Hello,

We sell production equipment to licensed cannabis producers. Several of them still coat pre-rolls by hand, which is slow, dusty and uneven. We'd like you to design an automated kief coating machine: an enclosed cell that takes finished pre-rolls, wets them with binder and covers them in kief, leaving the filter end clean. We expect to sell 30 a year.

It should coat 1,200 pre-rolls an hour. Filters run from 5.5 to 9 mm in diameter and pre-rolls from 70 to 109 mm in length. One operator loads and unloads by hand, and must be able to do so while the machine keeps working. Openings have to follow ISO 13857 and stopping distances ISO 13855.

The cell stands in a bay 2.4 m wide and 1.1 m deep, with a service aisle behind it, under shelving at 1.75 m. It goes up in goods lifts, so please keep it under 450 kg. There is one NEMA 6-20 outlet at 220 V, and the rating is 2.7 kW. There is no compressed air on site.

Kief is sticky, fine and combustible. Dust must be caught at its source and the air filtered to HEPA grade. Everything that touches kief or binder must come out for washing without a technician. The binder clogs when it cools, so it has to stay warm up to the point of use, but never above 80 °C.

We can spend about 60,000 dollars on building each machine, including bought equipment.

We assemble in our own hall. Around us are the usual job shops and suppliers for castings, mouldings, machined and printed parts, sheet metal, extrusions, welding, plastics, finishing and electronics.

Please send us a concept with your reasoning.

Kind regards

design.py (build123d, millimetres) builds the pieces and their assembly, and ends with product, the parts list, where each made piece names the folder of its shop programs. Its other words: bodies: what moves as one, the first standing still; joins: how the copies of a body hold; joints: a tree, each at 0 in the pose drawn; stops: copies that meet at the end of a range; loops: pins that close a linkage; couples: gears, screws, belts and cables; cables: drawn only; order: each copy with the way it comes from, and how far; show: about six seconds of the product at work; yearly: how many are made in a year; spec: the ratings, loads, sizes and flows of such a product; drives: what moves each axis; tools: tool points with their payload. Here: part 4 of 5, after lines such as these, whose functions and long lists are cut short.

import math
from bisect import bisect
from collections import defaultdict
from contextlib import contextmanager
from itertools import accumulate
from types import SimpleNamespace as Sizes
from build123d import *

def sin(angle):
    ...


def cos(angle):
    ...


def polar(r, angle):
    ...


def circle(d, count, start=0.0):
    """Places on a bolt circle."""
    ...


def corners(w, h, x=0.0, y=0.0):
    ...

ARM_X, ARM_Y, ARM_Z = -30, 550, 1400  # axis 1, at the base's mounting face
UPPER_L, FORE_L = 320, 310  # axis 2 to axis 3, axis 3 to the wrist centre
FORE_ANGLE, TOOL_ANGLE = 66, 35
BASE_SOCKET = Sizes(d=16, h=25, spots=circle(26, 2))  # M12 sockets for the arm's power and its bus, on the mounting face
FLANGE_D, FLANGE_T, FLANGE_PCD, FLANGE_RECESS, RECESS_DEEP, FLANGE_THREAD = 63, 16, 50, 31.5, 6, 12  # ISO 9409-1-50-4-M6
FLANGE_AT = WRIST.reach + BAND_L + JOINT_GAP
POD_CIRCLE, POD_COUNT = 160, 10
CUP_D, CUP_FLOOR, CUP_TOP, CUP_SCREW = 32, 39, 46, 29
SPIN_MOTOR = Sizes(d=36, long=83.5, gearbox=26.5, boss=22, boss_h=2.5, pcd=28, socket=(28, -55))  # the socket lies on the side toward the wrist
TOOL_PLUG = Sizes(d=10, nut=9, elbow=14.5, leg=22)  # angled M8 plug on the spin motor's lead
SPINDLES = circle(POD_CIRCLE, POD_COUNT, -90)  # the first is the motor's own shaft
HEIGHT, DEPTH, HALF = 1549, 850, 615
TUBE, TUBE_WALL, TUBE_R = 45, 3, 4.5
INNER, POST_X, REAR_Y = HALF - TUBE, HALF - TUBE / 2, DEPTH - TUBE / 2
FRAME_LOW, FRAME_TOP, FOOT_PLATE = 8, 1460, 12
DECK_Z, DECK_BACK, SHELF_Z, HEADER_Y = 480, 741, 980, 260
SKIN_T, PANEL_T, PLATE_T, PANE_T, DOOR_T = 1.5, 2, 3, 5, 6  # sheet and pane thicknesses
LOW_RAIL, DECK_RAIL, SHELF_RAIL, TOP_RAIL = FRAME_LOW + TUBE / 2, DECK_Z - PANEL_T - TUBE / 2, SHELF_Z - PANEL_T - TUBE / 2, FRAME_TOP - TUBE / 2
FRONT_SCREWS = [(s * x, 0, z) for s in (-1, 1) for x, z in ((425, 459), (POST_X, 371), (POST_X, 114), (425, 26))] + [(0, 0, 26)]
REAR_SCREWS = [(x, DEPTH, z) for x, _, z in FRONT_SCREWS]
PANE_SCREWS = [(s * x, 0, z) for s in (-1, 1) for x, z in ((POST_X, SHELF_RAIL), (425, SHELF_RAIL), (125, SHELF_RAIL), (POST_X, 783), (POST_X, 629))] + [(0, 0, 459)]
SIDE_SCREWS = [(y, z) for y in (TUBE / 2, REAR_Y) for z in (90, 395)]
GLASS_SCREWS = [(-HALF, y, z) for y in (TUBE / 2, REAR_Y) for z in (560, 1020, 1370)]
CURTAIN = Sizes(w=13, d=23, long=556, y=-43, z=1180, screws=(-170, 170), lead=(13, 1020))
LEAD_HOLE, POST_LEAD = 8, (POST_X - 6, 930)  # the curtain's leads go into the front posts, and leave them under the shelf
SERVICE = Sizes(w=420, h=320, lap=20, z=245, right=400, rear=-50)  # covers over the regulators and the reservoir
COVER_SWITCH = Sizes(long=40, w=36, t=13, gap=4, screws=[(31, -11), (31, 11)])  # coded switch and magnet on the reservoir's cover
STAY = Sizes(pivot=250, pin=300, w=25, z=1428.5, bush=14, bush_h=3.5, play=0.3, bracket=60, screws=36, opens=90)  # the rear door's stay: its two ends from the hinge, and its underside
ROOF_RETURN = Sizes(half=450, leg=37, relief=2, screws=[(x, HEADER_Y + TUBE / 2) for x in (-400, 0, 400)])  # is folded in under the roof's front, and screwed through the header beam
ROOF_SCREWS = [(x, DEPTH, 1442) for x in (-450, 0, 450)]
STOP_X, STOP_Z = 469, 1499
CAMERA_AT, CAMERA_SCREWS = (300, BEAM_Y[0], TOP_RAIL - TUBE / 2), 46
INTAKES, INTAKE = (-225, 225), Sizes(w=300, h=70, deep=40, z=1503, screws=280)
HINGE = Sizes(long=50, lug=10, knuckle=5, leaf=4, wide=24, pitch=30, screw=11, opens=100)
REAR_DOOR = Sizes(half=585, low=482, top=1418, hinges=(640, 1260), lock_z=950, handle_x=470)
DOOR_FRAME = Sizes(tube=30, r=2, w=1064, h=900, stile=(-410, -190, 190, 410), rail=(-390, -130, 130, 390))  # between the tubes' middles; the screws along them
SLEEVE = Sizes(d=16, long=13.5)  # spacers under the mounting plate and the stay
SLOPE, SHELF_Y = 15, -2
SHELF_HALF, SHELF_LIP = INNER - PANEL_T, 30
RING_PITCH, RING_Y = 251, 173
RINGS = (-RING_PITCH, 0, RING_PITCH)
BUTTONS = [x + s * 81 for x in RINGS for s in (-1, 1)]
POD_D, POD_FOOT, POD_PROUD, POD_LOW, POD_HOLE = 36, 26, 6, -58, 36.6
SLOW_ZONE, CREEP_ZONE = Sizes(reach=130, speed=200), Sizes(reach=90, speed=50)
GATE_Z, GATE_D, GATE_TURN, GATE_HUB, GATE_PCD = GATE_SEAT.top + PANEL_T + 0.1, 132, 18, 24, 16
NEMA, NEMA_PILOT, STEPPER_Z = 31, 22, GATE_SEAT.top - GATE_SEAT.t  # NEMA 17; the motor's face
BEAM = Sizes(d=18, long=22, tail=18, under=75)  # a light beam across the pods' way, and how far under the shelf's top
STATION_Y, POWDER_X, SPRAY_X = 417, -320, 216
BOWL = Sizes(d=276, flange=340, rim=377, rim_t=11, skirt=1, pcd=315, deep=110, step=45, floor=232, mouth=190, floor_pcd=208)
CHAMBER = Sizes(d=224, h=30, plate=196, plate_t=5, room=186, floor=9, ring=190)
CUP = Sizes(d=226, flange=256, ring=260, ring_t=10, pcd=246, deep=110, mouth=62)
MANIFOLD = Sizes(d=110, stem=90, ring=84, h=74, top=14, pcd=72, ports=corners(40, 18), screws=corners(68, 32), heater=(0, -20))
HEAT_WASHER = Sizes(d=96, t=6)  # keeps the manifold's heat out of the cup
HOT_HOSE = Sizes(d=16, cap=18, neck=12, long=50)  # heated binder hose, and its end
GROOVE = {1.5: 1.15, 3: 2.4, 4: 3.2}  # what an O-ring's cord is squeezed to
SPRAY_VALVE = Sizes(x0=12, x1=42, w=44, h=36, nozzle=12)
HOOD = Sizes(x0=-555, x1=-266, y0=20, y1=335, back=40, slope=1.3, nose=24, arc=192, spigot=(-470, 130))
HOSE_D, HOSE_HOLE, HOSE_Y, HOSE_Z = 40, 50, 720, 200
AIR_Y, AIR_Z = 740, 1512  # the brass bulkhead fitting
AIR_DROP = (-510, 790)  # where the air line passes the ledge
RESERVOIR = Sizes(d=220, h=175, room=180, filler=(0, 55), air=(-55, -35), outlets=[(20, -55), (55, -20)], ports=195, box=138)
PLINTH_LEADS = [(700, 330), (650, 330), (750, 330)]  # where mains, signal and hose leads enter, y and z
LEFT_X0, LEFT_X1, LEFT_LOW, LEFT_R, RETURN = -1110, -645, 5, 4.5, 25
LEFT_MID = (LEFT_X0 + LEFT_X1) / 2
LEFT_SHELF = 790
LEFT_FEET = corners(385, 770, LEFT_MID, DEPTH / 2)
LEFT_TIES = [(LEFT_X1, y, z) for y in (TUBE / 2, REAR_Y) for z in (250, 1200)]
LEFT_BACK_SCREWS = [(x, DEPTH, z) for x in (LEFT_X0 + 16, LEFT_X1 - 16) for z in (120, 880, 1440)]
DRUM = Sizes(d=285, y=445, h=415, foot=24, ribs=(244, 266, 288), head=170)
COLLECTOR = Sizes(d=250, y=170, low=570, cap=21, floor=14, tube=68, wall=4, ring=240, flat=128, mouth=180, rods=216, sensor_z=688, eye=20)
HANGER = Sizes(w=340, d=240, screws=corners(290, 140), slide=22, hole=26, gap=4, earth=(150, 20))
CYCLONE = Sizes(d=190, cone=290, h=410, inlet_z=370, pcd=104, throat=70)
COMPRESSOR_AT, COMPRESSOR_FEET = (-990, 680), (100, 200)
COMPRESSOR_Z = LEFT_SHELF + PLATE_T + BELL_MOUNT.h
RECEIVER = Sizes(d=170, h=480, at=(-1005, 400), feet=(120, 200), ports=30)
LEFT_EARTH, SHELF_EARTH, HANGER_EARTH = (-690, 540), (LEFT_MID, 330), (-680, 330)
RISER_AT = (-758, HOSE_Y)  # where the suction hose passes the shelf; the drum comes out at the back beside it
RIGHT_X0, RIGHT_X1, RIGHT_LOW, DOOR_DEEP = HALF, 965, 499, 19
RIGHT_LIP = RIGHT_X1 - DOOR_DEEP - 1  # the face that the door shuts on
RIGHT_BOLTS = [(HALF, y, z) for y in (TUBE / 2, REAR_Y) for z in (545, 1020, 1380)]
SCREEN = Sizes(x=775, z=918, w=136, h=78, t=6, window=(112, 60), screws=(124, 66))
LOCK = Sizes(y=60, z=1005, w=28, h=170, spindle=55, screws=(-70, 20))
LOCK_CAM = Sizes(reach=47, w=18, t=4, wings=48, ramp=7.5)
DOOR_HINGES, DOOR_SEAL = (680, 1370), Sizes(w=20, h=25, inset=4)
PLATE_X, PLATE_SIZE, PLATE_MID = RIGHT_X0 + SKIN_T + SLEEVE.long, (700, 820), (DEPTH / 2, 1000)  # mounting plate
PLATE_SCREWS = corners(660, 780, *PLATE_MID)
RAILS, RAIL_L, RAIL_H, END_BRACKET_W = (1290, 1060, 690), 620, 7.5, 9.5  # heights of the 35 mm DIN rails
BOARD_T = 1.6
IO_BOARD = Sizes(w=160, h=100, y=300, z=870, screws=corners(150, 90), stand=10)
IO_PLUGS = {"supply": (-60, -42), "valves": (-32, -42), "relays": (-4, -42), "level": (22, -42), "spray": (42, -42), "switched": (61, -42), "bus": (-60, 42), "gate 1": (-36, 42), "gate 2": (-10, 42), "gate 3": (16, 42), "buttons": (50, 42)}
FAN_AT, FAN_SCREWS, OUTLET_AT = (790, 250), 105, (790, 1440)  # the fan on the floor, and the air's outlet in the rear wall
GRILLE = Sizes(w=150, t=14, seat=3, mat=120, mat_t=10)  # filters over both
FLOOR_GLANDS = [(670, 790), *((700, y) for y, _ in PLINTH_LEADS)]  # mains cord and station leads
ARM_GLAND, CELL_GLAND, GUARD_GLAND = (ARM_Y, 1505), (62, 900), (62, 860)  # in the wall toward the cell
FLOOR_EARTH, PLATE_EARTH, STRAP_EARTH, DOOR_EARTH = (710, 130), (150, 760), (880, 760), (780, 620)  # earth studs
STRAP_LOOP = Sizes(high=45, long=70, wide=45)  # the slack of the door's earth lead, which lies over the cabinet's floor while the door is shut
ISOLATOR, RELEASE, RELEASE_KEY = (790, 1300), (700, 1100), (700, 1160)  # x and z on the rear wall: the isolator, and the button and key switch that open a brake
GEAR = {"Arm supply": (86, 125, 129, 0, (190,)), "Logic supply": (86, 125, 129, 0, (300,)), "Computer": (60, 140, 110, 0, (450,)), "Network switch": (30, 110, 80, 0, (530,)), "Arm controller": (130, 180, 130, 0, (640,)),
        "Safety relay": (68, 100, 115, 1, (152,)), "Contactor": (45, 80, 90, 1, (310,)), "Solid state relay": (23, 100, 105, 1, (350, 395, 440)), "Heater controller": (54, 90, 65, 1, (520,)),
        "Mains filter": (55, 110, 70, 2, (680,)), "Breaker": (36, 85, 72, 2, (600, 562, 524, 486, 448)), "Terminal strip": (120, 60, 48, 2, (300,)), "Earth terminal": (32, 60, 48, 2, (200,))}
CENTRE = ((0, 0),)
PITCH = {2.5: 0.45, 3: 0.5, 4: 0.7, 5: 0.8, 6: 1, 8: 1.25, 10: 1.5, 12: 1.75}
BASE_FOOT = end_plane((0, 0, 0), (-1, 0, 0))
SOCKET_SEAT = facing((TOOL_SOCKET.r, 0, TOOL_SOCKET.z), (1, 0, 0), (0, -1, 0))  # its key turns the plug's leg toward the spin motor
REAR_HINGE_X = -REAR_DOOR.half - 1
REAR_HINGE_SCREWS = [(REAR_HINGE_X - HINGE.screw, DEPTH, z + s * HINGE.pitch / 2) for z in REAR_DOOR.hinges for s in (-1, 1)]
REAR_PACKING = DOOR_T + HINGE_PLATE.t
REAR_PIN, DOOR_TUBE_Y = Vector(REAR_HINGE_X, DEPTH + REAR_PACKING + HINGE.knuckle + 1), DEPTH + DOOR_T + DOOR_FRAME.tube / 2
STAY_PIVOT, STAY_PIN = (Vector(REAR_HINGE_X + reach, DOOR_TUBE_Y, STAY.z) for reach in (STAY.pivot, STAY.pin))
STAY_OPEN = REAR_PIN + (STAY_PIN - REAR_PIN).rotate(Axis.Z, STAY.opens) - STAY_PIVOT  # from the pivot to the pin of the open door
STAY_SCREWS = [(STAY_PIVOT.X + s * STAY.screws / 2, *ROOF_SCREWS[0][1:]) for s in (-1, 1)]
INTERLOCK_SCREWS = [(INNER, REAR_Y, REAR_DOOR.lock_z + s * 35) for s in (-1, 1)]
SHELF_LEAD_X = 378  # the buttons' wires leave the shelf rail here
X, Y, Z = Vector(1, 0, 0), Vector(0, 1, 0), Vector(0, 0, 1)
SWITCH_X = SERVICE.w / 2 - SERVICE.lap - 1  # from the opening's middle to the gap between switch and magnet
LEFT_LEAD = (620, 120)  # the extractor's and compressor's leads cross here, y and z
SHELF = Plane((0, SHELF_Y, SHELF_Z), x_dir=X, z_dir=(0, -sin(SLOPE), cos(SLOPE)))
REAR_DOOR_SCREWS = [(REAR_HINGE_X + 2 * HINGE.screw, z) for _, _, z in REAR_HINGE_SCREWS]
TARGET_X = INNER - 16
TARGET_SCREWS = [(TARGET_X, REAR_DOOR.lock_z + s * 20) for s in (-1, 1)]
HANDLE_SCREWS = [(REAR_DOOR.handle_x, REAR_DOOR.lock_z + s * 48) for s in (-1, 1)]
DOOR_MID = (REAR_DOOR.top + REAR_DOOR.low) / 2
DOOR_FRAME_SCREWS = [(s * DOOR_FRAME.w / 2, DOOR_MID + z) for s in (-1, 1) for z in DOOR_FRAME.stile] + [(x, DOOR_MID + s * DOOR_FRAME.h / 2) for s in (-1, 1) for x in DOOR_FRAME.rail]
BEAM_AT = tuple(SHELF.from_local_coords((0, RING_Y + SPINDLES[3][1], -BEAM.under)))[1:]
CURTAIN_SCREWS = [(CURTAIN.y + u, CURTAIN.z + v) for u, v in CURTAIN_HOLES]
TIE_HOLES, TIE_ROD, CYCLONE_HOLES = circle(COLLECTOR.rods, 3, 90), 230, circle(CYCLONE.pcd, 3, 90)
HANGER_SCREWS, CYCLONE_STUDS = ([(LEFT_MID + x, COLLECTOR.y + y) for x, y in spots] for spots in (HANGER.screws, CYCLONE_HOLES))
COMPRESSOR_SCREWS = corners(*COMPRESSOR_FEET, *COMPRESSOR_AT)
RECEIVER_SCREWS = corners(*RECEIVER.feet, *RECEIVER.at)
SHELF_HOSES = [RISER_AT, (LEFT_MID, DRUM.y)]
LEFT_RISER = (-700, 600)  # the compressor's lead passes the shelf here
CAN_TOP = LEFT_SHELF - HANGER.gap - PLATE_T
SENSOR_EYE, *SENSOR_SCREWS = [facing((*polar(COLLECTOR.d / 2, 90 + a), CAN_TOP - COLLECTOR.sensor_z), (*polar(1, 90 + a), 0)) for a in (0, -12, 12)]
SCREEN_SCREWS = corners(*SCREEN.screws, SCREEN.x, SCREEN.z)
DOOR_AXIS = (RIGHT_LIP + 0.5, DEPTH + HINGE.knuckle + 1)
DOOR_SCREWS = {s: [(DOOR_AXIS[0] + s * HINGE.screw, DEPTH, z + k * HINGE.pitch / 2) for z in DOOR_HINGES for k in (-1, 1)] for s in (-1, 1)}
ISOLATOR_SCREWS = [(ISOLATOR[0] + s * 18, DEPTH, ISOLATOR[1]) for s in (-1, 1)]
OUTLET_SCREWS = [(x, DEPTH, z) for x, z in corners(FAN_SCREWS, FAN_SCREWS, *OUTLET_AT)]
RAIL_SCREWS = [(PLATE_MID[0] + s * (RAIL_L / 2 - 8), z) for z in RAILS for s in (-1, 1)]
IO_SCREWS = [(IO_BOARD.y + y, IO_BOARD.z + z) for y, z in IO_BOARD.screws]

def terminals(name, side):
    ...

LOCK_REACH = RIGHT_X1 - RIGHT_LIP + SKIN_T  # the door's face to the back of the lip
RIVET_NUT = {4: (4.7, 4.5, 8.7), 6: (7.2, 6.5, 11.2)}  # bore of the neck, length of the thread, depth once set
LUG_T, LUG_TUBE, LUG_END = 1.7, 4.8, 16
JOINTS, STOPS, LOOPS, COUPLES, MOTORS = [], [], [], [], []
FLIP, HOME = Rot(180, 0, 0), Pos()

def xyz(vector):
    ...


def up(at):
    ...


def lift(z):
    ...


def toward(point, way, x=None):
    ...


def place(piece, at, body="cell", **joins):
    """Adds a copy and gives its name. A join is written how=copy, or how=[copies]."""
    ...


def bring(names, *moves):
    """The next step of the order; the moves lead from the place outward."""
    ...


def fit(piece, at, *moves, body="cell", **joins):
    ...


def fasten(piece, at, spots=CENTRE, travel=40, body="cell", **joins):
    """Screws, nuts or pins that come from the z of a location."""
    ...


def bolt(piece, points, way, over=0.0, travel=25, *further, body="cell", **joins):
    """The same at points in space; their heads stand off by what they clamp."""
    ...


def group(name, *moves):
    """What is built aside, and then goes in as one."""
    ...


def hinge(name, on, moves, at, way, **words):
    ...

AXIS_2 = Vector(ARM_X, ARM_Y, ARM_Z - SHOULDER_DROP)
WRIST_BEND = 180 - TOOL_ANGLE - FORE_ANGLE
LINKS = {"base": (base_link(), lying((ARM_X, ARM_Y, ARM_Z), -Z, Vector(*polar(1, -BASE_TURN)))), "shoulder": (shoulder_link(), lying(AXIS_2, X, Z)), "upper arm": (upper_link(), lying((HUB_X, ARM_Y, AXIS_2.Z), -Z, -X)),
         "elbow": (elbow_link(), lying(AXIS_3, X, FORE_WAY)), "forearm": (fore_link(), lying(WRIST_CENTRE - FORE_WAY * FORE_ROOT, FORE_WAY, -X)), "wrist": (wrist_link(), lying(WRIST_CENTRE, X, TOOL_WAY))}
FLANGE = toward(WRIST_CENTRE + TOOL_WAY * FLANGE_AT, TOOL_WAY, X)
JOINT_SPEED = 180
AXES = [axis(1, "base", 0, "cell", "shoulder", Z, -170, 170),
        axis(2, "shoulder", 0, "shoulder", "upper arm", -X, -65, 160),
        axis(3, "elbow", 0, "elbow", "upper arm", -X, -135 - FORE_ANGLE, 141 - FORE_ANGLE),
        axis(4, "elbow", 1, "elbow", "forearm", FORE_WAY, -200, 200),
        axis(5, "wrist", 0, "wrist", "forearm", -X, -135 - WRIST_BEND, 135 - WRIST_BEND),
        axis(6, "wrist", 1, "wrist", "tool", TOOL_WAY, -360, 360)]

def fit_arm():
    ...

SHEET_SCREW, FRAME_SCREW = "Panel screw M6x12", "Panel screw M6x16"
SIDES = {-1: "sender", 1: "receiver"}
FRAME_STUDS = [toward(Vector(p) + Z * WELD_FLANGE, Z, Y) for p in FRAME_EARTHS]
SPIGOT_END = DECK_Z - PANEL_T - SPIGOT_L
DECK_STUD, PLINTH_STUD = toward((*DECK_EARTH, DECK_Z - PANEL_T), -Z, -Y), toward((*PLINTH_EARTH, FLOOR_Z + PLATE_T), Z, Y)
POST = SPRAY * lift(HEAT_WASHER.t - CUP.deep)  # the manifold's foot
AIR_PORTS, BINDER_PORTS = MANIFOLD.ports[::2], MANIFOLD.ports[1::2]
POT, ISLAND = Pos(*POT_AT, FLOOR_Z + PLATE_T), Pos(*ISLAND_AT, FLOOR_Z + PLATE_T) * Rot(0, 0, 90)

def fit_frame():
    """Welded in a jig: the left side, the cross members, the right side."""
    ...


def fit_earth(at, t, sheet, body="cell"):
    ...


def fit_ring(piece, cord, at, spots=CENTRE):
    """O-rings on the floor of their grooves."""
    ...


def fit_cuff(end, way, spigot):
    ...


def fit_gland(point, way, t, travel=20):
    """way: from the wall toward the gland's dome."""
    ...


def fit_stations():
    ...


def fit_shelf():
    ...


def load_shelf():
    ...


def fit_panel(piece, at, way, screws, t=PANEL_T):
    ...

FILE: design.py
def fit_guards():
    camera = toward(CAMERA_AT, -Z, X)
    fit("Camera", camera, Z * -20, Y * 600)
    fasten("Cap screw M4x12", camera * lift(3), circle(CAMERA_SCREWS, 2), 40)
    fit_panel("Left panel", Pos(-HALF - PANEL_T, 0), -X, [(-HALF, y, z) for y, z in SIDE_SCREWS])
    fit_panel("Right panel", Pos(HALF, 0), X, [(HALF, y, z) for y, z in SIDE_SCREWS])
    fit_panel("Side pane", Pos(-HALF, 0), -X, GLASS_SCREWS, PANE_T)
    fit_gland((-HALF - PANEL_T, *LEFT_LEAD), -X, PANEL_T, 80)
    fit("Wall grommet", toward((-HALF - PANEL_T, HOSE_Y, HOSE_Z), -X), X * -15, snap="Left panel-1")
    for y, z in PLINTH_LEADS:
        fit_gland((HALF + PANEL_T, y, z), X, PANEL_T)
    with group("front pane", Y * -50):
        fit("Front pane", HOME)
        bolt("Push button", [(x, 0, SHELF_RAIL) for x in BUTTONS], -Y, PANE_T, 40)
        bolt("Button nut", [(x, 0, SHELF_RAIL) for x in BUTTONS], Y, travel=30)
    bolt(FRAME_SCREW, PANE_SCREWS, -Y, PANE_T)
    for s, end in SIDES.items():
        fit("Curtain " + end, toward((s * (SHELF_HALF - PANEL_T), CURTAIN.y, CURTAIN.z), X * -s, Y), Y * -40)
        bolt("Button screw M4x8", [(s * SHELF_HALF, y, z) for y, z in CURTAIN_SCREWS], X * s)
    fit_panel("Front panel", HOME, -Y, FRONT_SCREWS)
    fit_panel("Rear panel", Pos(0, DEPTH), Y, REAR_SCREWS)
    lock = toward((INNER, REAR_Y, REAR_DOOR.lock_z), -X, Y)
    interlock = fit("Interlock", lock, Y * 60)
    bolt("Cap screw M4x14", INTERLOCK_SCREWS, -X, 4, 45)
    pin, body = REAR_PIN, "rear door"
    with group(body, Y * 60):
        with group("door frame", Y * 30):
            middle = Vector(0, DOOR_TUBE_Y, DOOR_MID)
            rails = bring([place("Door rail", toward(middle + Z * (s * DOOR_FRAME.h / 2), -Y, X * s), body) for s in (-1, 1)])
            for s in (-1, 1):
                fit("Door stile", toward(middle + X * (s * DOOR_FRAME.w / 2), -Y, Z), X * (40 * s), body=body, weld=rails)
            for z in REAR_DOOR.hinges:
                fit("Hinge plate", toward((REAR_HINGE_X, DEPTH + DOOR_T, z), Y, X), X * -30, body=body, weld="Door stile-1")
            bolt("Rivet nut M6", [STAY_PIN - Z * SLEEVE.long], Z, travel=15, body=body, stake=rails[1])
            for k, (x, z) in enumerate(DOOR_FRAME_SCREWS):
                tube = f"Door stile-{1 + (x > 0)}" if k < 2 * len(DOOR_FRAME.stile) else rails[z > DOOR_MID]
                bolt("Rivet nut M6", [(x, DEPTH + DOOR_T, z)], -Y, travel=15, body=body, stake=tube)
        door = fit("Rear door", Pos(0, DEPTH), Y * -30, body=body)
        bolt(FRAME_SCREW, [(x, DEPTH, z) for x, z in DOOR_FRAME_SCREWS], -Y, body=body)
        for z in REAR_DOOR.hinges:
            bring([place("Packed hinge", Pos(pin + Z * z)), place("Packed hinge leaf", Pos(pin + Z * z), body)], Y * 20)
        fit("Door handle", toward((REAR_DOOR.handle_x, DEPTH + DOOR_T, REAR_DOOR.lock_z), Y, X), Y * 20, body=body)
        target = fit("Interlock target", toward((TARGET_X, DEPTH, REAR_DOOR.lock_z), -Y, X), Y * -20, body=body)
        bolt("Button screw M4x10", [(x, DEPTH + DOOR_T, z) for x, z in REAR_DOOR_SCREWS], -Y, body=body)
        bolt("Button screw M4x12", [(x, DEPTH, z) for x, z in HANDLE_SCREWS], -Y, body=body)
        bolt("Button screw M4x12", [(x, DEPTH, z) for x, z in TARGET_SCREWS], Y, DOOR_T, body=body)
    bolt("Button screw M4x25", REAR_HINGE_SCREWS, Y, REAR_PACKING + HINGE.leaf)
    hinge(body, "cell", body, pin, Z, range=[0, STAY.opens], holds_by=[target, interlock])
    STOPS.append({"joint": body, "at": 0, "between": [door, "Rear right post-1"]})


def fit_stay():
    """It stops the rear door ten degrees before the hinges' lugs would."""
    pivot, pin, door, body = Pos(STAY_PIVOT), Pos(STAY_PIN), "rear door", "door stay"
    with group("stay bracket", Y * 60):
        bracket = fit("Stay bracket", pivot)
        bolt("Clinch nut M6", [STAY_PIVOT], -Z, PLATE_T, 10, press=bracket)
    bolt(FRAME_SCREW, STAY_SCREWS, Y, SKIN_T + PLATE_T, 50)
    fit("Spacer sleeve", pin * lift(-SLEEVE.long), Z * 30, body=door)
    fit("Stay bush", pivot, Z * 20)
    bush = fit("Stay bush", pin, Z * 20, body=door)
    stay = fit("Door stay", pivot * lift(0.1), Z * 5, Y * 60, body=body)
    fasten(SHEET_SCREW, pivot * lift(STAY.bush_h), travel=20)
    fasten("Panel screw M6x30", pin * lift(STAY.bush_h), body=door)
    hinge(body, "cell", body, STAY_PIVOT, Z, range=[0, round(X.get_angle(STAY_OPEN), 1)])
    LOOPS.append({"between": [body, door], "type": "slot", "at": xyz(STAY_PIN), "axis": xyz(Z), "along": xyz(X)})
    STOPS.append({"joint": door, "at": STAY.opens, "between": [bush, stay]})


def fit_roof():
    stop, front = toward((STOP_X, HEADER_Y, STOP_Z), -Y, X), [(x, y, FRAME_TOP) for x, y in ROOF_RETURN.screws]
    with group("roof", Z * 150):
        roof = fit("Roof", lift(HEIGHT))
        bolt("Clinch nut M6", front, Z, SKIN_T, 10, Y * 60, Z * -150, press=roof)
        bring([place("Stop button", stop), place("Stop button head", stop)], Y * -60)
        fit("Stop button nut", stop * FLIP * lift(SKIN_T), Y * 60)
        fit("Stop contacts", stop, Y * 45, clamp="Stop button-1")
        for x in INTAKES:
            fit("Intake filter", toward((x, DEPTH, INTAKE.z), -Y, X), Y * -20, Z * -130)
            bolt("Button screw M4x10", [(x + s * INTAKE.screws / 2, DEPTH, INTAKE.z) for s in (-1, 1)], Y, SKIN_T)
    bolt(FRAME_SCREW, ROOF_SCREWS, Y, SKIN_T)
    bolt("Panel screw M6x55", front, -Z, TUBE, 70)


# ---------------------------------------------------------------- assembly: cabinets
DRUM_AT, SEPARATOR = Pos(LEFT_MID, DRUM.y, LEFT_LOW + SKIN_T), Pos(LEFT_MID, COLLECTOR.y, LEFT_SHELF)
LEFT_STUD, SHELF_STUD = toward((*LEFT_EARTH, LEFT_LOW + SKIN_T), Z, Y), toward((*SHELF_EARTH, LEFT_SHELF + PLATE_T), Z, -Y)
CAN_AT = SEPARATOR * lift(CAN_TOP - LEFT_SHELF)
CAN_STUD, HANGER_STUD = CAN_AT * toward((*HANGER.earth, 0), -Z, X), toward((*HANGER_EARTH, LEFT_SHELF), -Z, -Y)
CYCLONE_LUG = SEPARATOR * toward((*CYCLONE_HOLES[0], PLATE_T + 4), Z, Y)
CYCLONE_IN = (LEFT_MID + CYCLONE.d / 2 - 25, COLLECTOR.y + 130, LEFT_SHELF + PLATE_T + CYCLONE.inlet_z)
CYCLONE_OUT = (LEFT_MID, COLLECTOR.y, LEFT_SHELF + PLATE_T + CYCLONE.h + 40)
BLOWER_IN = (LEFT_MID, DRUM.y, LEFT_LOW + SKIN_T + DRUM.h + DRUM.head + 35)


def fit_collector():
    """Sight tube and level switch are bedded in silicone sealant. The rods bond the floor to the flange, as its paint is masked under their thumb nuts, and a lead with a plug bonds the flange to the shelf."""
    floor, can_at = SEPARATOR * lift(COLLECTOR.low - LEFT_SHELF), CAN_AT * FLIP
    with group("collector", Z * -50, Y * -400):
        can = fit("Collector can", can_at)
        top = fit("Collector flange", CAN_AT, Z * 20, weld=can)  # TIG, round the mouth
        fasten("Clinch nut M5", CAN_AT * lift(PLATE_T), TIE_HOLES, 10, press=top)
        fit_earth(CAN_STUD, PLATE_T, top)
        fit("Collector gasket", CAN_AT * lift(PLATE_T), Z * 20, glue=top)
        fit("Level switch", can_at, Y * -20)
        for on in SENSOR_SCREWS:
            fasten("Cap screw M4x6", can_at * on.location * FLIP * lift(SKIN_T + 0.05), travel=15)
        fit("Sight tube", floor * lift(COLLECTOR.cap + GROOVE[4]), Z * -20, glue=can)
        fasten("Tie rod", CAN_AT * lift(PLATE_T + 2.5 - TIE_ROD) * FLIP, [(x, -y) for x, y in TIE_HOLES], TIE_ROD + 10)  # with thread lock
        with group("collector floor", Z * -60):
            fit("Collector floor", floor)
            bring([place("Discharge valve", floor), place("Discharge cap", floor)], Z * -30)
            fit_ring("Collector seal", 4, floor * lift(COLLECTOR.cap))
        fasten("Thumb nut", floor * FLIP, [(x, -y) for x, y in TIE_HOLES], 20)
    bolt("Thumb screw", [(x, y, CAN_TOP) for x, y in HANGER_SCREWS], -Z, 0, 65, Y * -400)


def fit_extraction():
    deck = LEFT_SHELF + PLATE_T
    bolt("Cabinet spacer", LEFT_TIES, X, travel=-40)
    with group("extraction cabinet", X * -100):
        base = fit("Extraction base", HOME)
        shelf = fit("Extraction shelf", lift(LEFT_SHELF), X * -50, weld=base)
        bolt("Clinch nut M6", [(x, y, LEFT_SHELF) for x, y in COMPRESSOR_SCREWS + RECEIVER_SCREWS + HANGER_SCREWS], -Z, travel=10, press=shelf)
        bolt("Cyclone stud", [(x, y, LEFT_SHELF) for x, y in CYCLONE_STUDS], Z, travel=-20, press=shelf)
        fit_earth(HANGER_STUD, PLATE_T, shelf)
        fit_earth(SHELF_STUD, PLATE_T, shelf)
        fit_earth(LEFT_STUD, SKIN_T, base)
        hood = fit("Extraction hood", HOME, X * -500, weld=[base, shelf])
        fit("Extraction front", Pos(LEFT_MID, 0), Y * -30, weld=[base, hood])
        for shell, side in ((hood, -1), (base, 1)):
            bolt("Clinch nut M6", [p for p in LEFT_BACK_SCREWS if (p[0] - LEFT_MID) * side > 0], -Y, SKIN_T, 10, press=shell)
        bolt("Rubber foot", [(x, y, LEFT_LOW) for x, y in LEFT_FEET], Z, travel=-25)
        bolt("Nut M6", [(x, y, LEFT_LOW) for x, y in LEFT_FEET], Z, SKIN_T)
        fit("Wall grommet", toward((LEFT_X1, HOSE_Y, HOSE_Z), X), X * 15, snap=base)
        for spot in SHELF_HOSES:
            fit("Hose grommet", Pos(*spot, deck), Z * 15, snap=shelf)
        fit("Bulkhead fitting", toward((LEFT_X1, AIR_Y, AIR_Z), X), X * 25)
        fit("Bulkhead nut", toward((LEFT_X1 - SKIN_T, AIR_Y, AIR_Z), -X), X * -25)
    bolt("Panel screw M6x45", LEFT_TIES, -X, SKIN_T, 50)
    cyclone = fit("Cyclone", SEPARATOR * lift(PLATE_T), Z * 30, Y * 900, glue=shelf)  # bedded in silicone sealant
    fit("Earth lug", CYCLONE_LUG, Z * 15)
    fasten("Stop nut", CYCLONE_LUG * lift(LUG_T), travel=15)
    fasten("Stop nut", SEPARATOR * lift(PLATE_T + 4), CYCLONE_HOLES[1:], 15)
    fit_cuff(CYCLONE_IN, Y, cyclone)
    fit_cuff(CYCLONE_OUT, Z, cyclone)
    fit("Air receiver", Pos(*RECEIVER.at, deck), Z * 10, X * 40, Y * 700)
    bolt("Button screw M6x10", [(x, y, deck) for x, y in RECEIVER_SCREWS], Z, 3, RECEIVER.h + 40, Y * 700)
    fasten("Compressor mount", lift(deck), COMPRESSOR_SCREWS, 15)  # with thread lock
    fit("Compressor", Pos(*COMPRESSOR_AT, COMPRESSOR_Z), X * 40, Y * 400)
    fasten("Button screw M6x10", lift(COMPRESSOR_Z + 3), COMPRESSOR_SCREWS, 15)  # with thread lock
    fit("Grommet", Pos(*LEFT_RISER, deck), Z * 15, snap=shelf)
    bring([place("Drum bumper", DRUM_AT, rests=base), *(place(piece, DRUM_AT) for piece in ("Drum", "Blower head", "Filter cartridge", "Exhaust filter"))], Z * 40, Y * 700)
    fit_cuff(BLOWER_IN, Z, "Blower head-1")
    fit("Extraction back", Pos(LEFT_MID, DEPTH), Y * 30)
    bolt(SHEET_SCREW, LEFT_BACK_SCREWS, Y, SKIN_T)


def on_plate(y, z, x=0.0):
    """A place on the mounting plate; its x runs along the rails."""
    return toward((PLATE_X + PLATE_T + x, y, z), X, Y)


IO_AT, TOUCH = on_plate(IO_BOARD.y, IO_BOARD.z, IO_BOARD.stand - PLATE_T), toward((SCREEN.x, 0, SCREEN.z), -Y, X)


FLOOR_STUD, STRAP_STUD = (toward((*p, RIGHT_LOW + SKIN_T), Z, Y) for p in (FLOOR_EARTH, STRAP_EARTH))
PLATE_STUD, DOOR_STUD = on_plate(*PLATE_EARTH), toward((RIGHT_X1 - SKIN_T, *DOOR_EARTH), -X, -Z)


def fit_control():
    floor, knob = RIGHT_LOW + SKIN_T, toward((ISOLATOR[0], DEPTH, ISOLATOR[1]), Y, X)
    with group("control cabinet", X * 60):
        shell = fit("Control shell", HOME)
        bottom = fit("Control floor", lift(RIGHT_LOW), Z * -40, weld=shell)
        for at in (FLOOR_STUD, STRAP_STUD):
            fit_earth(at, SKIN_T, bottom)
        fit("Control top", Pos(0, DEPTH, HEIGHT) * FLIP, Z * 40, weld=shell)
        bolt("Plate stud", [(RIGHT_X0, y, z) for y, z in PLATE_SCREWS], X, travel=-35, press=shell)
        bolt("Clinch nut M4", DOOR_SCREWS[-1] + OUTLET_SCREWS, -Y, SKIN_T, 30, X * 60, press=shell)
        for y, z in (ARM_GLAND, CELL_GLAND, GUARD_GLAND):
            fit_gland((RIGHT_X0, y, z), -X, SKIN_T)
        for x, y in FLOOR_GLANDS:
            fit_gland((x, y, RIGHT_LOW), -Z, SKIN_T)
    for way, screws in ((Y, RIGHT_BOLTS[:3]), (-Y, RIGHT_BOLTS[3:])):
        bolt(FRAME_SCREW, screws, X, SKIN_T, 60, way * 30, X * 300)
    bolt("Spacer sleeve", [(RIGHT_X0, y, z) for y, z in PLATE_SCREWS], X, SKIN_T, 40)
    with group("mounting plate", X * 400):
        sheet = fit("Mounting plate", Pos(PLATE_X, 0))
        bolt("Board standoff", [(PLATE_X, y, z) for y, z in IO_SCREWS], X, travel=-20, press=sheet)
        bolt("Clinch nut M5", [(PLATE_X, y, z) for y, z in RAIL_SCREWS], -X, travel=10, press=sheet)
        fit_earth(PLATE_STUD, PLATE_T, sheet)
        rails = bring([place("DIN rail", on_plate(PLATE_MID[0], z)) for z in RAILS], X * 20)
        bolt("Button screw M5x8", [(PLATE_X + PLATE_T, y, z) for y, z in RAIL_SCREWS], X, 1)
        for name, (w, *_, rail, spots) in GEAR.items():
            for y in spots:
                fit(name, on_plate(y, RAILS[rail]), X * 40, snap=rails[rail])
                for side in (-1, 1) * (rail == 0):
                    fit("End bracket", on_plate(y + side * (w + END_BRACKET_W) / 2, RAILS[rail]), X * 40, snap=rails[rail])
        fit("Cell board", IO_AT, X * 20)
        fasten("Button screw M3x8", IO_AT * lift(BOARD_T), IO_BOARD.screws, 20)
    bolt("Flange nut", [(PLATE_X, y, z) for y, z in PLATE_SCREWS], X, PLATE_T)
    fit("Fan", Pos(*FAN_AT, floor), Z * 40, X * 300)
    for at, screw in ((toward((*FAN_AT, RIGHT_LOW), -Z, X), "Button screw M4x12"), (toward((OUTLET_AT[0], DEPTH, OUTLET_AT[1]), Y, X), "Button screw M4x8")):
        fit("Filter mat", at, up(at) * 20)
        fit("Filter grille", at, up(at) * 30)
        fasten(screw, at * lift(GRILLE.seat), corners(FAN_SCREWS, FAN_SCREWS), 30)
    fit("Touch panel", TOUCH, Y * -45)
    bolt("Button screw M3x6", [(x, 0, z) for x, z in SCREEN_SCREWS], Y, SKIN_T, 40)
    fit("Isolator", knob, Y * -45, X * 250)
    bolt("Button screw M4x10", ISOLATOR_SCREWS, Y)
    fit("Isolator knob", knob, Y * 30, press="Isolator-1")
    for piece, (x, z) in (("Release button", RELEASE), ("Release key switch", RELEASE_KEY)):
        bolt(piece, [(x, DEPTH, z)], Y, travel=40)
        bolt("Button nut", [(x, DEPTH, z)], -Y, SKIN_T, 30)
    fit("Door seal", toward((RIGHT_LIP, DEPTH / 2, (HEIGHT + RIGHT_LOW) / 2), X, Y), X * 40, glue=shell)
    pin, lock, body = Vector(*DOOR_AXIS), toward((RIGHT_X1, LOCK.y, LOCK.z + LOCK.spindle), X, Y), "cabinet door"
    with group(body, Y * 45, X * 60):
        door = fit("Control door", HOME, body=body)
        fit_earth(DOOR_STUD, SKIN_T, door, body)
        leaves = [bring([place("Hinge", Pos(pin + Z * z)), place("Hinge leaf", Pos(pin + Z * z), body)], Y * 20) for z in DOOR_HINGES]
        bolt("Button screw M4x6", DOOR_SCREWS[1], -Y, SKIN_T, body=body)
        bring([place("Lock plate", lock, body), place("Lock handle", lock, "lock")], X * 40)
        bolt("Button screw M4x8", [(RIGHT_X1, LOCK.y, LOCK.z + z) for z in LOCK.screws], -X, SKIN_T, body=body)
        cam = fit("Lock cam", lock, X * -15, body="lock")
        fasten("Button screw M5x10", lock * lift(-LOCK_REACH - LOCK_CAM.t) * FLIP, travel=15, body="lock")
    bolt("Button screw M4x10", DOOR_SCREWS[-1], Y, HINGE.leaf)
    hinge(body, "cell", body, pin, Z, range=[0, HINGE.opens], after={"lock": 90})
    hinge("lock", body, "lock", lock.position, X, holds_by=[cam, shell])
    STOPS.append({"joint": body, "at": HINGE.opens, "between": [door, leaves[0][0]]})
    fit("Mains plug", PLUG_AT, Y * 60)


PLUG_AT = Pos(400, DEPTH + 45)
fit_frame()
fit_stations()
fit_shelf()
fit_arm()
fit_guards()
fit_extraction()
fit_collector()
fit_control()
fit_roof()
fit_stay()
load_shelf()


# ---------------------------------------------------------------- cables and hoses
CABLES = []
MAINS_D, SIGNAL_D, WIRE_D, AIR_D = 5.8, 4, 3, 8


def cable(d, *route, finish="black rubber"):
    """A cable through corners, each bent at a little over three diameters; a name switches to that body."""
    points, bodies, body = [], [], "cell"
    for item in route:
        if isinstance(item, str):
            body = item
        else:
            points.append(Vector(item))
            bodies.append(body)
    ways = [(b - a).normalized() for a, b in zip(points, points[1:])]
    through = [(bodies[0], points[0], ways[0])]
    for body, corner, before, after in zip(bodies[1:], points[1:], ways, ways[1:]):
        cut = 3.15 * d * math.tan(math.radians(before.get_angle(after)) / 2)
        through += [(body, corner - before * cut, before), (body, corner + after * cut, after)] if cut > 0.1 else [(body, corner, after)]
    CABLES.append({"d": d, "finish": finish, "through": [[body, xyz(point), xyz(way)] for body, point, way in (*through, (bodies[-1], points[-1], ways[-1]))]})


def within(at, *points):
    return [(at * Pos(p)).position for p in points]


def wire_tool():
    """The spin motor's lead lies in a slack loop under the tool. Both its ends turn with the flange, so axis 6 neither twists nor bends it."""
    mouth, = within(SOCKET_SEAT.location, (TOOL_PLUG.leg, 0, TOOL_PLUG.elbow))
    y, socket = SPINDLES[0][1] + SPIN_MOTOR.socket[0], FLANGE_T + SPIN_MOTOR.socket[1]
    low = socket + 4 * SIGNAL_D
    cable(SIGNAL_D, "tool", *within(FLANGE, mouth, (mouth.X, y, mouth.Z), (mouth.X, y, low), (0, y, low), (0, y, socket)))


def terminal(name, side, k=0, copy=0):
    """From a terminal on the upper (1) or lower (-1) shoulder of a unit, forward and into the lane in front of the gear."""
    _, h, deep, rail, spots = GEAR[name]
    u, v = terminals(name, side)[k]
    return lane(spots[copy] + u, RAILS[rail] + v, PLATE_X + PLATE_T + deep - 18, side)


def lane(y, z, x, side):
    return [(x, y, z), (LANE_X, y, z), (LANE_X, y, z + side * LANE_STEP)]


def plug(name, aside=0):
    (u, v), top = IO_PLUGS[name], PLATE_X + IO_BOARD.stand + BOARD_T
    return lane(IO_BOARD.y + u + aside, IO_BOARD.z + v, top + 5, math.copysign(1, v))


LANE_X, LANE_STEP = 810, 55


def lead(d, start, end, *between, finish="grey plastic"):
    """A lead inside the control cabinet."""
    cable(d, *start[:2], *between, *end[1::-1], finish=finish)


def strands(count):
    """Where cables lie side by side in a gland's insert."""
    return circle(7 if count < 6 else 8.4, count)


def lug_mouth(at):
    return within(at, (LUG_END - 6, 0, LUG_TUBE / 2))[0]

def wire_cabinet():
    x, y = FLOOR_GLANDS[0]
    block_y, cord = DEPTH - SKIN_T - 40, PLUG_AT.position + Vector(55, 0, 17)
    cable(11, cord, (x - 50, cord.Y, cord.Z), (x, y, cord.Z), (x, y, RIGHT_LOW + 70), (ISOLATOR[0], block_y, RIGHT_LOW + 250), (ISOLATOR[0], block_y, ISOLATOR[1] - 24))
    cable(8, (ISOLATOR[0], block_y, ISOLATOR[1] + 24), (ISOLATOR[0], block_y, ISOLATOR[1] + 60), (LANE_X, block_y - 90, ISOLATOR[1] + 60), *terminal("Mains filter", 1, 4)[::-1], finish="grey plastic")
    lead(WIRE_D, terminal("Mains filter", -1, 0), terminal("Breaker", -1, 2))
    lead(WIRE_D, terminal("Mains filter", -1, 4), terminal("Earth terminal", -1), *terminal("Mains filter", -1, 4)[2:], (LANE_X, 195, RAILS[2] - 103), finish="green plastic")
    for side, at in ((1, PLATE_STUD), (-1, FLOOR_STUD)):
        (x, y, z), end = terminal("Earth terminal", side, 1)[0], lug_mouth(at)
        cable(WIRE_D, (x, y, z), (FLOOR_EARTH[0], y, z), (FLOOR_EARTH[0], y, end.Z), *[(end.X, y, end.Z)] * (side > 0), end, finish="green plastic")
    strap, door = lug_mouth(STRAP_STUD), lug_mouth(DOOR_STUD)
    loop = accumulate((strap, Y * 25, Z * STRAP_LOOP.high, Y * -STRAP_LOOP.long, X * STRAP_LOOP.wide))
    cable(WIRE_D, *loop, "cabinet door", (door.X, door.Y, RIGHT_LOW + 65), door, finish="green plastic")
    for k in range(4):
        lead(WIRE_D, terminal("Breaker", -1, 0, k), terminal("Breaker", -1, 1, k + 1))
    for k, load in enumerate((("Arm supply", -1), ("Logic supply", -1), ("Contactor", -1, 3), *(("Solid state relay", -1, 0, n) for n in (1, 0)))):
        lead(WIRE_D + 1, terminal("Breaker", 1, 1, 4 - k), terminal(*load))
    lead(WIRE_D + 1, terminal("Logic supply", -1, 4), terminal("Terminal strip", 1, 9), finish="blue plastic")
    for k, load in enumerate((("Safety relay", -1), ("Arm controller", -1), ("Computer", -1), ("Network switch", -1), ("Heater controller", -1))):
        lead(WIRE_D, terminal("Terminal strip", 1, 2 * k), terminal(*load), finish="blue plastic")
    lead(WIRE_D + 1, terminal("Arm supply", -1, 6), terminal("Arm controller", -1, 1), finish="red plastic")
    lead(WIRE_D + 1, terminal("Contactor", 1, 3), terminal("Solid state relay", -1, 0, 2))  # the contactor cuts the reservoir's heater, and the gates and valves
    for start, end in ((terminal("Terminal strip", 1, 1), terminal("Contactor", 1, 1)), (terminal("Contactor", -1, 1), plug("switched")), (terminal("Terminal strip", -1, 2), plug("supply"))):
        lead(WIRE_D, start, end, finish="blue plastic")
    for k, load in ((0, ("Arm controller", -1, 2)), (1, ("Arm controller", -1, 3)), (4, ("Contactor", 1))):  # both channels of the arm's emergency stop, and the contactor's coil
        lead(WIRE_D, terminal("Safety relay", 1, k), terminal(*load), finish="yellow plastic")
    lead(WIRE_D, terminal("Computer", 1), terminal("Safety relay", 1, 3))  # reset, from the touch panel
    lead(WIRE_D, terminal("Computer", -1, 2), plug("bus"))
    for start, (x, z), rise, colour in ((terminal("Terminal strip", -1, 6), RELEASE_KEY, 4, "blue"), (terminal("Arm controller", -1, 10), RELEASE, -4, "orange"), (terminal("Safety relay", -1, 5), RELEASE, 0, "yellow")):
        cable(WIRE_D, *start[:2], (LANE_X, DEPTH - 70, z + rise), (x, DEPTH - 70, z + rise), (x, DEPTH - 26, z + rise), finish=colour + " plastic")
    (x, low), (_, high) = RELEASE, RELEASE_KEY
    cable(WIRE_D, (x, DEPTH - 26, high - 4), (x, DEPTH - 50, high - 4), (x, DEPTH - 50, low + 4), (x, DEPTH - 26, low + 4), finish="orange plastic")
    lead(SIGNAL_D, terminal("Computer", 1, 4), terminal("Network switch", 1))
    lead(SIGNAL_D, terminal("Computer", 1, 2), terminal("Arm controller", 1))
    lead(WIRE_D, terminal("Heater controller", 1), terminal("Solid state relay", 1, 1, 2))
    for copy, aside in enumerate((-1.5, 1.5)):  # extractor and compressor
        lead(WIRE_D, plug("relays", aside), terminal("Solid state relay", 1, 0, copy))
    cable(SIGNAL_D, *terminal("Network switch", -1, 1)[:2], (LANE_X, 70, SCREEN.z + 60), (SCREEN.x, 70, SCREEN.z), (SCREEN.x, 30, SCREEN.z))
    cable(WIRE_D, *terminal("Terminal strip", -1)[:2], (LANE_X + 30, FAN_AT[1] + 54, RIGHT_LOW + 70), (LANE_X + 30, FAN_AT[1] + 54, RIGHT_LOW + SKIN_T + 25))


def wire_cell():
    def wall(gland, count, k, start):
        """From a terminal through a gland in the wall toward the cell."""
        (u, v), (y, z) = strands(count)[k], gland
        return [*start[:2], (LANE_X, y + u, z + v), (RIGHT_X0 - 40, y + u, z + v)]

    def plinth(n, k, start):
        """From a terminal down through the cabinet's floor and into the plinth."""
        (u, v), (x, y), z = strands((3, 6, 3)[n])[k], FLOOR_GLANDS[n + 1], PLINTH_LEADS[n][1]
        return [*start[:2], (LANE_X, y + v, RIGHT_LOW + 70), (x + u, y + v, RIGHT_LOW + 70), (x + u, y + v, z + u), (INNER - 30, y + v, z + u)]

    def leftward(k):
        (u, v), (y, z) = strands(4)[k], LEFT_LEAD
        return [(300, y + u - 70, z + v + 60), (-400, y + u - 70, z + v + 60), (-INNER + 40, y + u, z + v), (LEFT_RISER[0], y + u, z + v)]
    for k, (d, spot) in enumerate(zip((MAINS_D, SIGNAL_D), BASE_SOCKET.spots)):  # the arm's power and its bus
        *start, end = wall(ARM_GLAND, 4, k, terminal("Arm controller", 1, 4 - 2 * k))
        socket, = within(LINKS["base"][1] * BASE_FOOT.location, (*spot, BASE_SOCKET.h))
        cable(d, *start, (socket.X, socket.Y, end[2]), socket)
    *start, end = wall(ARM_GLAND, 4, 3, terminal("Safety relay", 1, 2))
    cable(SIGNAL_D, *start, (STOP_X, *end[1:]), (STOP_X, HEADER_Y + 100, STOP_Z), (STOP_X, HEADER_Y + 47, STOP_Z), finish="yellow plastic")
    *start, end = wall(ARM_GLAND, 4, 2, terminal("Network switch", 1, 1))
    x, y, z = CAMERA_AT
    cable(SIGNAL_D, *start, (x, *end[1:]), (x, y + 50, end[2]), (x, y + 50, z - 12), (x, y + 15, z - 12))
    *start, end = wall(CELL_GLAND, 5, 0, terminal("Safety relay", -1, 1))
    x = INNER - 15
    cable(SIGNAL_D, *start, (x, *end[1:]), (x, REAR_Y - 8, end[2]), (x, REAR_Y - 8, REAR_DOOR.lock_z - 28))
    (post, z), bar = POST_LEAD, SHELF_HALF - PANEL_T - CURTAIN.w + 3
    for k, (s, curtain) in enumerate(((-1, True), (1, True), (1, False), (-1, False))):  # the left ones cross under the shelf rail
        *start, end = wall(GUARD_GLAND, 4, k, terminal("Arm controller", -1, 5 + k))
        x, tail = 540 - 7 * k, INNER + BEAM.tail
        over = [(x, 24 + 4 * k, z), (-x, 24 + 4 * k, z)] * (s < 0)
        last = [(x, 90, z), (post, 90, z), (post, 20, z), (post, *CURTAIN.lead), (bar, *CURTAIN.lead), (bar, CURTAIN.y + CURTAIN.d, CURTAIN.lead[1])] if curtain else [(x, 150, z), (tail + 15, 150, z), (tail + 15, *BEAM_AT), (tail, *BEAM_AT)]
        cable(SIGNAL_D, *start, (x, *end[1:]), *over, *((s * u, v, w) for u, v, w in last))
    for k, x in enumerate(RINGS):
        *start, end = wall(CELL_GLAND, 5, k + 1, plug(f"gate {k + 1}"))
        y, z = 44 + 5 * k, STEPPER_Z - 14
        under = within(SHELF.location, (SHELF_LEAD_X + 8, y, z), *[(x + RING_PITCH / 2, y, z)] * (x < RINGS[-1]), (min(x + RING_PITCH / 2, SHELF_LEAD_X + 8) + 9.5 * (x == RINGS[-1]), RING_Y, z), (x + 21, RING_Y, z))
        cable(SIGNAL_D, *start, (SHELF_LEAD_X + 8, *end[1:]), *under)
    *start, end = wall(CELL_GLAND, 5, 4, plug("buttons"))
    back, run, last = 21, 32, BUTTONS[-1] + 3
    cable(WIRE_D, *start, (SHELF_LEAD_X, end[1] + 12, end[2]), (SHELF_LEAD_X, end[1] + 12, SHELF_RAIL), (SHELF_LEAD_X, run, SHELF_RAIL), (last, run, SHELF_RAIL), (last, back, SHELF_RAIL))
    for a, b in zip(BUTTONS, BUTTONS[1:]):
        cable(WIRE_D, (a + 3, back, SHELF_RAIL), (a + 3, run, SHELF_RAIL), (b - 3, run, SHELF_RAIL), (b - 3, back, SHELF_RAIL))
    head = LEFT_LOW + SKIN_T + DRUM.h + DRUM.head - 38
    cable(MAINS_D, *plinth(0, 0, terminal("Solid state relay", -1, 1, 2)), *within(POT, (250, 0, 100), (RESERVOIR.box, 0, 100)))
    *route, end = leftward(0)
    cable(MAINS_D, *plinth(0, 1, terminal("Solid state relay", -1, 1, 0)), *route, end, (*end[:2], head), (end[0], DRUM.y, head), (LEFT_MID + 100, DRUM.y, head))
    *route, end = leftward(2)
    motor = COMPRESSOR_Z + 75
    cable(MAINS_D, *plinth(0, 2, terminal("Solid state relay", -1, 1, 1)), *route, end, (*end[:2], 400), (*LEFT_RISER, 600), (*LEFT_RISER, motor), (LEFT_RISER[0] - 150, COMPRESSOR_AT[1] - 60, motor), (COMPRESSOR_AT[0] + 58, COMPRESSOR_AT[1] - 60, motor))
    *route, end = leftward(1)
    x, y = polar(COLLECTOR.d / 2 + 4, -72)
    cable(SIGNAL_D, *plinth(1, 0, plug("level")), *route, end, (*end[:2], COLLECTOR.sensor_z + 70), (LEFT_X1 - 25, 60, COLLECTOR.sensor_z + 70), (LEFT_MID + x - 8, COLLECTOR.y + y - 2, COLLECTOR.sensor_z + 70), (LEFT_MID + x - 8, COLLECTOR.y + y - 2, COLLECTOR.sensor_z + 16))
    cable(SIGNAL_D, *plinth(1, 1, plug("valves")), *within(ISLAND, (180, 0, 60), (94, 0, 60)))
    top, x = MANIFOLD.h + SPRAY_VALVE.h, (SPRAY_VALVE.x0 + SPRAY_VALVE.x1) / 2
    cable(SIGNAL_D, *plinth(1, 2, plug("spray")), *within(POST, (0, 90, -90), (0, 0, -90), (0, 0, top + 14), (x, 0, top + 14), (x, 0, top)))
    cable(WIRE_D, *within(POST, (x, 8, top), (x, 8, top + 11), (-x, 8, top + 11), (-x, 8, top)))
    u, v = MANIFOLD.heater
    cable(WIRE_D, *plinth(1, 3, terminal("Terminal strip", -1, 4)), *within(POST, (u, 90, -100), (u, v, -100), (u, v, 0)))
    cable(WIRE_D, *plinth(1, 4, terminal("Heater controller", -1, 2)), *within(POT, (250, -15, 125), (RESERVOIR.box, -15, 125)))  # the reservoir's Pt100
    for k, ((u, v), out) in enumerate(zip(BINDER_PORTS, (Y, X))):  # heater and Pt100 of each hose
        cap, = within(POST, (u, v, 12 - HOT_HOSE.long))
        cable(WIRE_D + 1, *plinth(2, k, terminal("Heater controller", -1, 2 * k + 1)), cap + out * 120, cap + out * (HOT_HOSE.cap / 2))
    end = Vector(SERVICE.rear + SWITCH_X + COVER_SWITCH.gap / 2 + COVER_SWITCH.long, DEPTH - COVER_SWITCH.t / 2, SERVICE.z)
    cable(SIGNAL_D, *plinth(2, 2, terminal("Safety relay", -1, 4)), end + X * 80, end, finish="yellow plastic")
    left, right, for_deck, for_floor, base, deck, floor, cyclone, shelf = map(lug_mouth, (*FRAME_STUDS, LEFT_STUD, DECK_STUD, PLINTH_STUD, CYCLONE_LUG, SHELF_STUD))
    cable(WIRE_D, *plinth(1, 5, terminal("Earth terminal", 1, 0)), (INNER - 30, right.Y + 70, 120), right + Y * 40, right, finish="green plastic")
    *_, inside, end = leftward(3)
    cable(WIRE_D, left, left + Y * 20, (inside[0], inside[1], left.Z + 20), inside, (base.X, *end[1:]), (base.X, end[1], base.Z), base, finish="green plastic")
    y = for_deck.Y + 45
    cable(WIRE_D, deck, (deck.X, y, deck.Z), (deck.X, y, 120), for_deck + Y * 45, for_deck, finish="green plastic")
    cable(WIRE_D, floor, floor + Y * 30 + Z * 8, for_floor + Y * 30 + Z * 8, for_floor, finish="green plastic")
    cable(WIRE_D, cyclone, cyclone + Y * 25, shelf - Y * 25, shelf, finish="green plastic")
    can, hanger = map(lug_mouth, (CAN_STUD, HANGER_STUD))
    cable(WIRE_D, can, (hanger.X, can.Y, can.Z), hanger - Y * 30, hanger, finish="green plastic")


def pipe_cell():
    """The two spray valves stand half a turn apart, so air and binder each take two ports that lie across from each other. The suction hoses are antistatic."""
    shelf, air = LEFT_SHELF + PLATE_T, dict(finish="#3d7fc4 plastic")
    outlet, (x, y), tank = (COMPRESSOR_AT[0], COMPRESSOR_AT[1] + 47), RECEIVER.at, shelf + RECEIVER.h + 20
    cable(AIR_D, (*outlet, COMPRESSOR_Z + 195), (*outlet, tank + 50), (x, y + RECEIVER.ports, tank + 50), (x, y + RECEIVER.ports, tank), finish="black plastic")
    front, inlet = within(ISLAND, (-160, 0, 18), (-100, 0, 18))
    cable(AIR_D, (x, y - RECEIVER.ports, tank), (x, y - RECEIVER.ports, AIR_Z), (x, AIR_Y, AIR_Z), (AIR_DROP[0], AIR_Y, AIR_Z), (*AIR_DROP, AIR_Z - 60), (*AIR_DROP, front.Z), (AIR_DROP[0], front.Y, front.Z), front, inlet, finish="black plastic")
    first, second = (tuple(p) for p in within(POST, *((u, v, -21) for u, v in AIR_PORTS)))
    pressure, *feeds = within(POT, *((*spot, RESERVOIR.ports) for spot in (RESERVOIR.air, *RESERVOIR.outlets)))
    for k, (u, v, z, level) in enumerate(((POWDER_X, STATION_Y, DECK_Z - BOWL.deep - SKIN_T - CHAMBER.h - 21, 200), (*first, 230), (*second, 215), (*pressure, 300))):
        valve, = within(ISLAND, (25 + 20 * k, -20, 85))
        cable(AIR_D, valve, (valve.X, valve.Y, level), (u, v, level), (u, v, z), **air)
    for start, end, round_by in zip(feeds, within(POST, *((u, v, -HOT_HOSE.long) for u, v in BINDER_PORTS)), ((), ((115, 130), (115, 0)))):  # the heated binder hoses
        low = end - Z * 68
        cable(HOT_HOSE.d, start, start + Z * 70, *(low + Vector(p) for p in round_by), low, end, finish="red plastic")
    inlet, top = CYCLONE_IN, CYCLONE_OUT[2] + 155
    cable(HOSE_D, (*HOOD.spigot, SPIGOT_END), (*HOOD.spigot, HOSE_Z), (HOOD.spigot[0], HOSE_Y, HOSE_Z), (*RISER_AT, HOSE_Z), (*RISER_AT, inlet[2]), (inlet[0], inlet[1] + 120, inlet[2]), inlet, finish="grey plastic")
    cable(HOSE_D, CYCLONE_OUT, (*CYCLONE_OUT[:2], top), (*BLOWER_IN[:2], top), BLOWER_IN, finish="grey plastic")


wire_tool()
wire_cabinet()
wire_cell()
pipe_cell()


# ---------------------------------------------------------------- work cycle
def reaching(point, pitch, rolled=False):
    """The axes that bring the tool's seat to a point, with its axis pitched from plumb and, if rolled, the forearm turned over."""
    centre = Vector(point) - Vector(0, -sin(pitch), -cos(pitch)) * (FLANGE_AT + FLANGE_T) - AXIS_2
    out = math.sqrt(centre.X ** 2 + centre.Y ** 2 - ARM_X ** 2)
    elbow = math.degrees(math.acos((out ** 2 + centre.Z ** 2 - UPPER_L ** 2 - FORE_L ** 2) / (2 * UPPER_L * FORE_L)))
    shoulder = math.degrees(math.atan2(out, -centre.Z) - math.atan2(FORE_L * sin(elbow), UPPER_L + FORE_L * cos(elbow)))
    swing, bend = math.degrees(math.atan2(centre.X, -centre.Y) - math.atan2(-ARM_X, out)), pitch - shoulder - elbow
    return {a.name: round(v, 3) + 0 for a, v in zip(AXES, (swing, shoulder, elbow - FORE_ANGLE, 180 * rolled, (-bend if rolled else bend) - WRIST_BEND))}


def under_shelf(gap):
    return reaching(SHELF.from_local_coords((0, RING_Y, POD_LOW - CUP_FLOOR - gap)), 180 - SLOPE)


def over_spray(high):
    return reaching((SPRAY_X, STATION_Y, DECK_Z + high), 0, True)


def over_powder(high):
    return reaching((POWDER_X, STATION_Y, DECK_Z + high), 0, True)


def straight(pose, start, end, count=4):
    """A straight stroke, in steps so short that the tool doesn't bow out."""
    return [pose(start + (end - start) * (k + 1) / count) for k in range(count)]


def limited(zone, start, end):
    """A straight stroke under the shelf, at the speed that its zone allows."""
    return Sizes(steps=straight(under_shelf, start, end, math.ceil(abs(end - start) / 35)), seconds=abs(end - start) / zone.speed)


def dock(start, top):
    """Up to the shelf; top is the height of the highest hard thing on the tool once it is there."""
    edge = CREEP_ZONE.reach + top
    return [[under_shelf(start)], limited(SLOW_ZONE, start, edge), limited(CREEP_ZONE, edge, 0)]


def undock(end, top):
    edge = CREEP_ZONE.reach + top
    return [limited(CREEP_ZONE, 0, edge), limited(SLOW_ZONE, edge, end)]


def turn_gate(angle):
    """The cups lift the pods off the gate against their magnets' pull, so that it turns unloaded, and let them down again."""
    pods = [f"pod {POD_COUNT + k + 1}.slide" for k in range(POD_COUNT)]
    return [[{**under_shelf(-LIFT), **dict.fromkeys(pods, LIFT)}], [{"gate 2": angle}], [{**under_shelf(0), **dict.fromkeys(pods, 0)}]]


def spray():
    """Axis 6 sets two opposite pre-rolls before the two nozzles; they spin while a stroke leads them past the jets, all but the last 20 before the pod. Five strokes coat all ten."""
    pitch, strokes = 360 / POD_COUNT, []
    for k in range(POD_COUNT // 2):
        facing_jet = (over_spray(0)["axis 1"] - 90) % pitch + pitch * (k - 2)
        strokes += [[{"axis 6": round(facing_jet, 1)}], [{**over_spray(AT_TIP if k % 2 else AT_FILTER), "spindle 1": 720 * (k + 1)}]]
    return strokes


def timed(strokes):
    now, show = {a.name: 0 for a in AXES}, []
    for stroke in strokes:
        if isinstance(stroke, Sizes):
            steps, seconds, words = stroke.steps, stroke.seconds, {"steady": True}
        else:
            steps, far, words = stroke, max(abs(stroke[-1].get(name, v) - v) for name, v in now.items()), {}
            seconds = 2 * math.sqrt(far / ACCELERATION) if far < JOINT_SPEED ** 2 / ACCELERATION else far / JOINT_SPEED + JOINT_SPEED / ACCELERATION
        show += [{"move": move, "seconds": math.ceil(100 * max(seconds, 0.15) / len(steps)) / 100, **words} for move in steps]
        now = {name: steps[-1].get(name, v) for name, v in now.items()}
    return show


# With pre-rolls of 109 mm the tips stand 186 from the tool's seat. They pass 24 under the gate motors, 24 over the hood, and end 16 above the bowl's floor.
DIP, HOVER, DRAW, LIFT = 92, 250, 165, 1  # the tool's seat above the deck, in the powder and travelling; how far it draws the pods down, and lifts them
CROSS = 225  # the seat's height between the stations
MIDWAY = reaching((0, STATION_Y, DECK_Z + CROSS), 0, True)  # passing here keeps the forearm out of the shelf's safety zones
CUPS_AT = POD_LOW - CUP_FLOOR + CUP_TOP  # the docked cups' rims, from the shelf's top
WAIT = SLOW_ZONE.reach + CUPS_AT  # the empty tool waits this far under its dock until the light curtain is clear
JET = HEAT_WASHER.t + MANIFOLD.h + SPRAY_VALVE.h / 2 - CUP.deep  # the nozzles' height
AT_TIP, AT_FILTER = JET + 186, JET + 123  # the seat's height with the jet on the tip, and 20 short of the pod, which stays dry
ACCELERATION = 600  # degrees/s2; axis 2 then needs 50 N m beside the arm's weight
TURN_OVER = [dict(zip((a.name for a in AXES), pose)) for pose in ((30, -25, 10, 25, 10), (-85, 5, 40, 150, 30))]  # the way round between shelf and deck
# Axis 6 stays within 75 degrees of zero, which keeps the spin motor on the outside of the wrist's bend. On the way back the shut gate strips the pods off the magnets.
CYCLE = [*dock(WAIT, CUPS_AT), *turn_gate(GATE_TURN), *undock(DRAW, POD_PROUD),
         [TURN_OVER[0]], [TURN_OVER[1]], [over_powder(HOVER)], [over_powder(CROSS)], [MIDWAY], [over_spray(CROSS)], straight(over_spray, CROSS, AT_TIP), *spray(), straight(over_spray, AT_FILTER, CROSS),
         [MIDWAY], [over_powder(CROSS)], straight(over_powder, CROSS, DIP), [{"spindle 1": 5040, "axis 6": 0}], straight(over_powder, DIP, HOVER),
         [TURN_OVER[1]], [TURN_OVER[0]], *dock(DRAW, POD_PROUD), *turn_gate(0), *undock(WAIT, CUPS_AT), [{a.name: 0 for a in AXES}]]


# ---------------------------------------------------------------- parts list
def made(material, finish):
    return {"material": material, "finish": finish}


def bought(name, finish, material, grams, threads=()):
    return {"bought": name, "finish": finish, "material": material, "grams": grams, **({"threads": threads} if threads else {})}


def thread(d, start, end, pitch=None, male=False):
    return {"male": male, "d": d, "pitch": pitch or PITCH[d], "from": xyz(start), "to": xyz(end)}


def holes(d, spots, z0, z1, pitch=None):
    return [thread(d, (x, y, z0), (x, y, z1), pitch) for x, y in spots]


def stud(d, z0, z1, pitch=None):
    return [thread(d, (0, 0, z0), (0, 0, z1), pitch, True)]


def leaf_holes(x):
    return [thread(4, (x, -HINGE.knuckle - 1, z), (x, HINGE.leaf - HINGE.knuckle - 1, z)) for z in (-HINGE.pitch / 2, HINGE.pitch / 2)]


def arm_part(finish, material, grams, threads=()):
    return bought(ARM, finish, material, grams, threads)


def fastener(name):
    kind, size = name.rsplit(" ", 1)
    if kind == "Panel screw":
        long = int(size.split("x")[1])
        return bought(f"button head screw {size} with captive washer 18", "blackened steel", "steel", round(4 + long / 5), stud(6, 0, -long))
    strong = kind == "Cap screw" and size not in ("M4x6", "M4x40")  # class 12.9; the two that powder or binder touch are stainless
    return {"bought": f"{STANDARDS[kind]} {size}", "finish": "blackened steel" if strong else "stainless steel"}


def o_ring(inner, cord, compound):
    return {"bought": f"ORING {inner:g}x{cord:g}", "material": "rubber " + compound, "finish": "black rubber"}


def rivet_nut(m):
    _, long, behind = RIVET_NUT[m]
    return {**bought(f"blind rivet nut M{m}, reduced head, sheet 0.5-3, steel", "zinc steel", "zinc steel", m * m / 11, holes(m, CENTRE, long - behind, -behind)), "set": True}


STANDARDS = {"Cap screw": "ISO4762", "Button screw": "ISO7380", "Countersunk screw": "ISO10642", "Set screw": "ISO4026", "Dowel": "ISO2338", "Nut": "ISO4032", "Clinch nut": "CLINCH", "Panel screw": None}
ALUMINIUM, SPUN, ACETAL, STEEL, SHEET, STAINLESS = "aluminium 6061-T6", "aluminium 1050-H14", "acetal (POM)", "mild steel S235", "steel DC01", "stainless steel 304"
HARD_COAT, DYED = "#323234 anodised aluminium", "#24578a anodised aluminium"
WHITE, BLACK, SLATE, GREY, PALE, BLUE, PINK = "#e4e6e4 paint", "#1d1e20 paint", "#62666b paint", "#77787a paint", "#c3c5c4 paint", "#24578a paint", "#c9767a paint"
ARM = ("collaborative six-axis robot arm to ISO 10218-1, for hanging, payload 5 kg, reach 630, IP65, 48 V: servo joints with strain wave reducers, drivers, "
       "absolute encoders and brakes, slip ring in axis 6, tool socket for 24 V 2 A and RS-485")
SPIN_DRIVE, STEPPER = "brushless planetary gear motor 36 mm with RS-485 driver, 24 V 35 W, 1100 rpm, 0.2 N m, long shaft", "stepper motor NEMA 17 x 20, 1 A, 0.14 N m"
STOP_HINGE, PACKED_HINGE, SWING_LOCK = "stop hinge 50, 100 degrees", "stop hinge 50, 100 degrees, for a 12 mm door", "swing handle lock 170 with key cylinder and detent"
SEALED_BEARING = "stainless ball bearing 688-2RS, 8 x 16 x 5, clearance C4, two lip seals, food-grade grease"  # in the pan both rings are tight
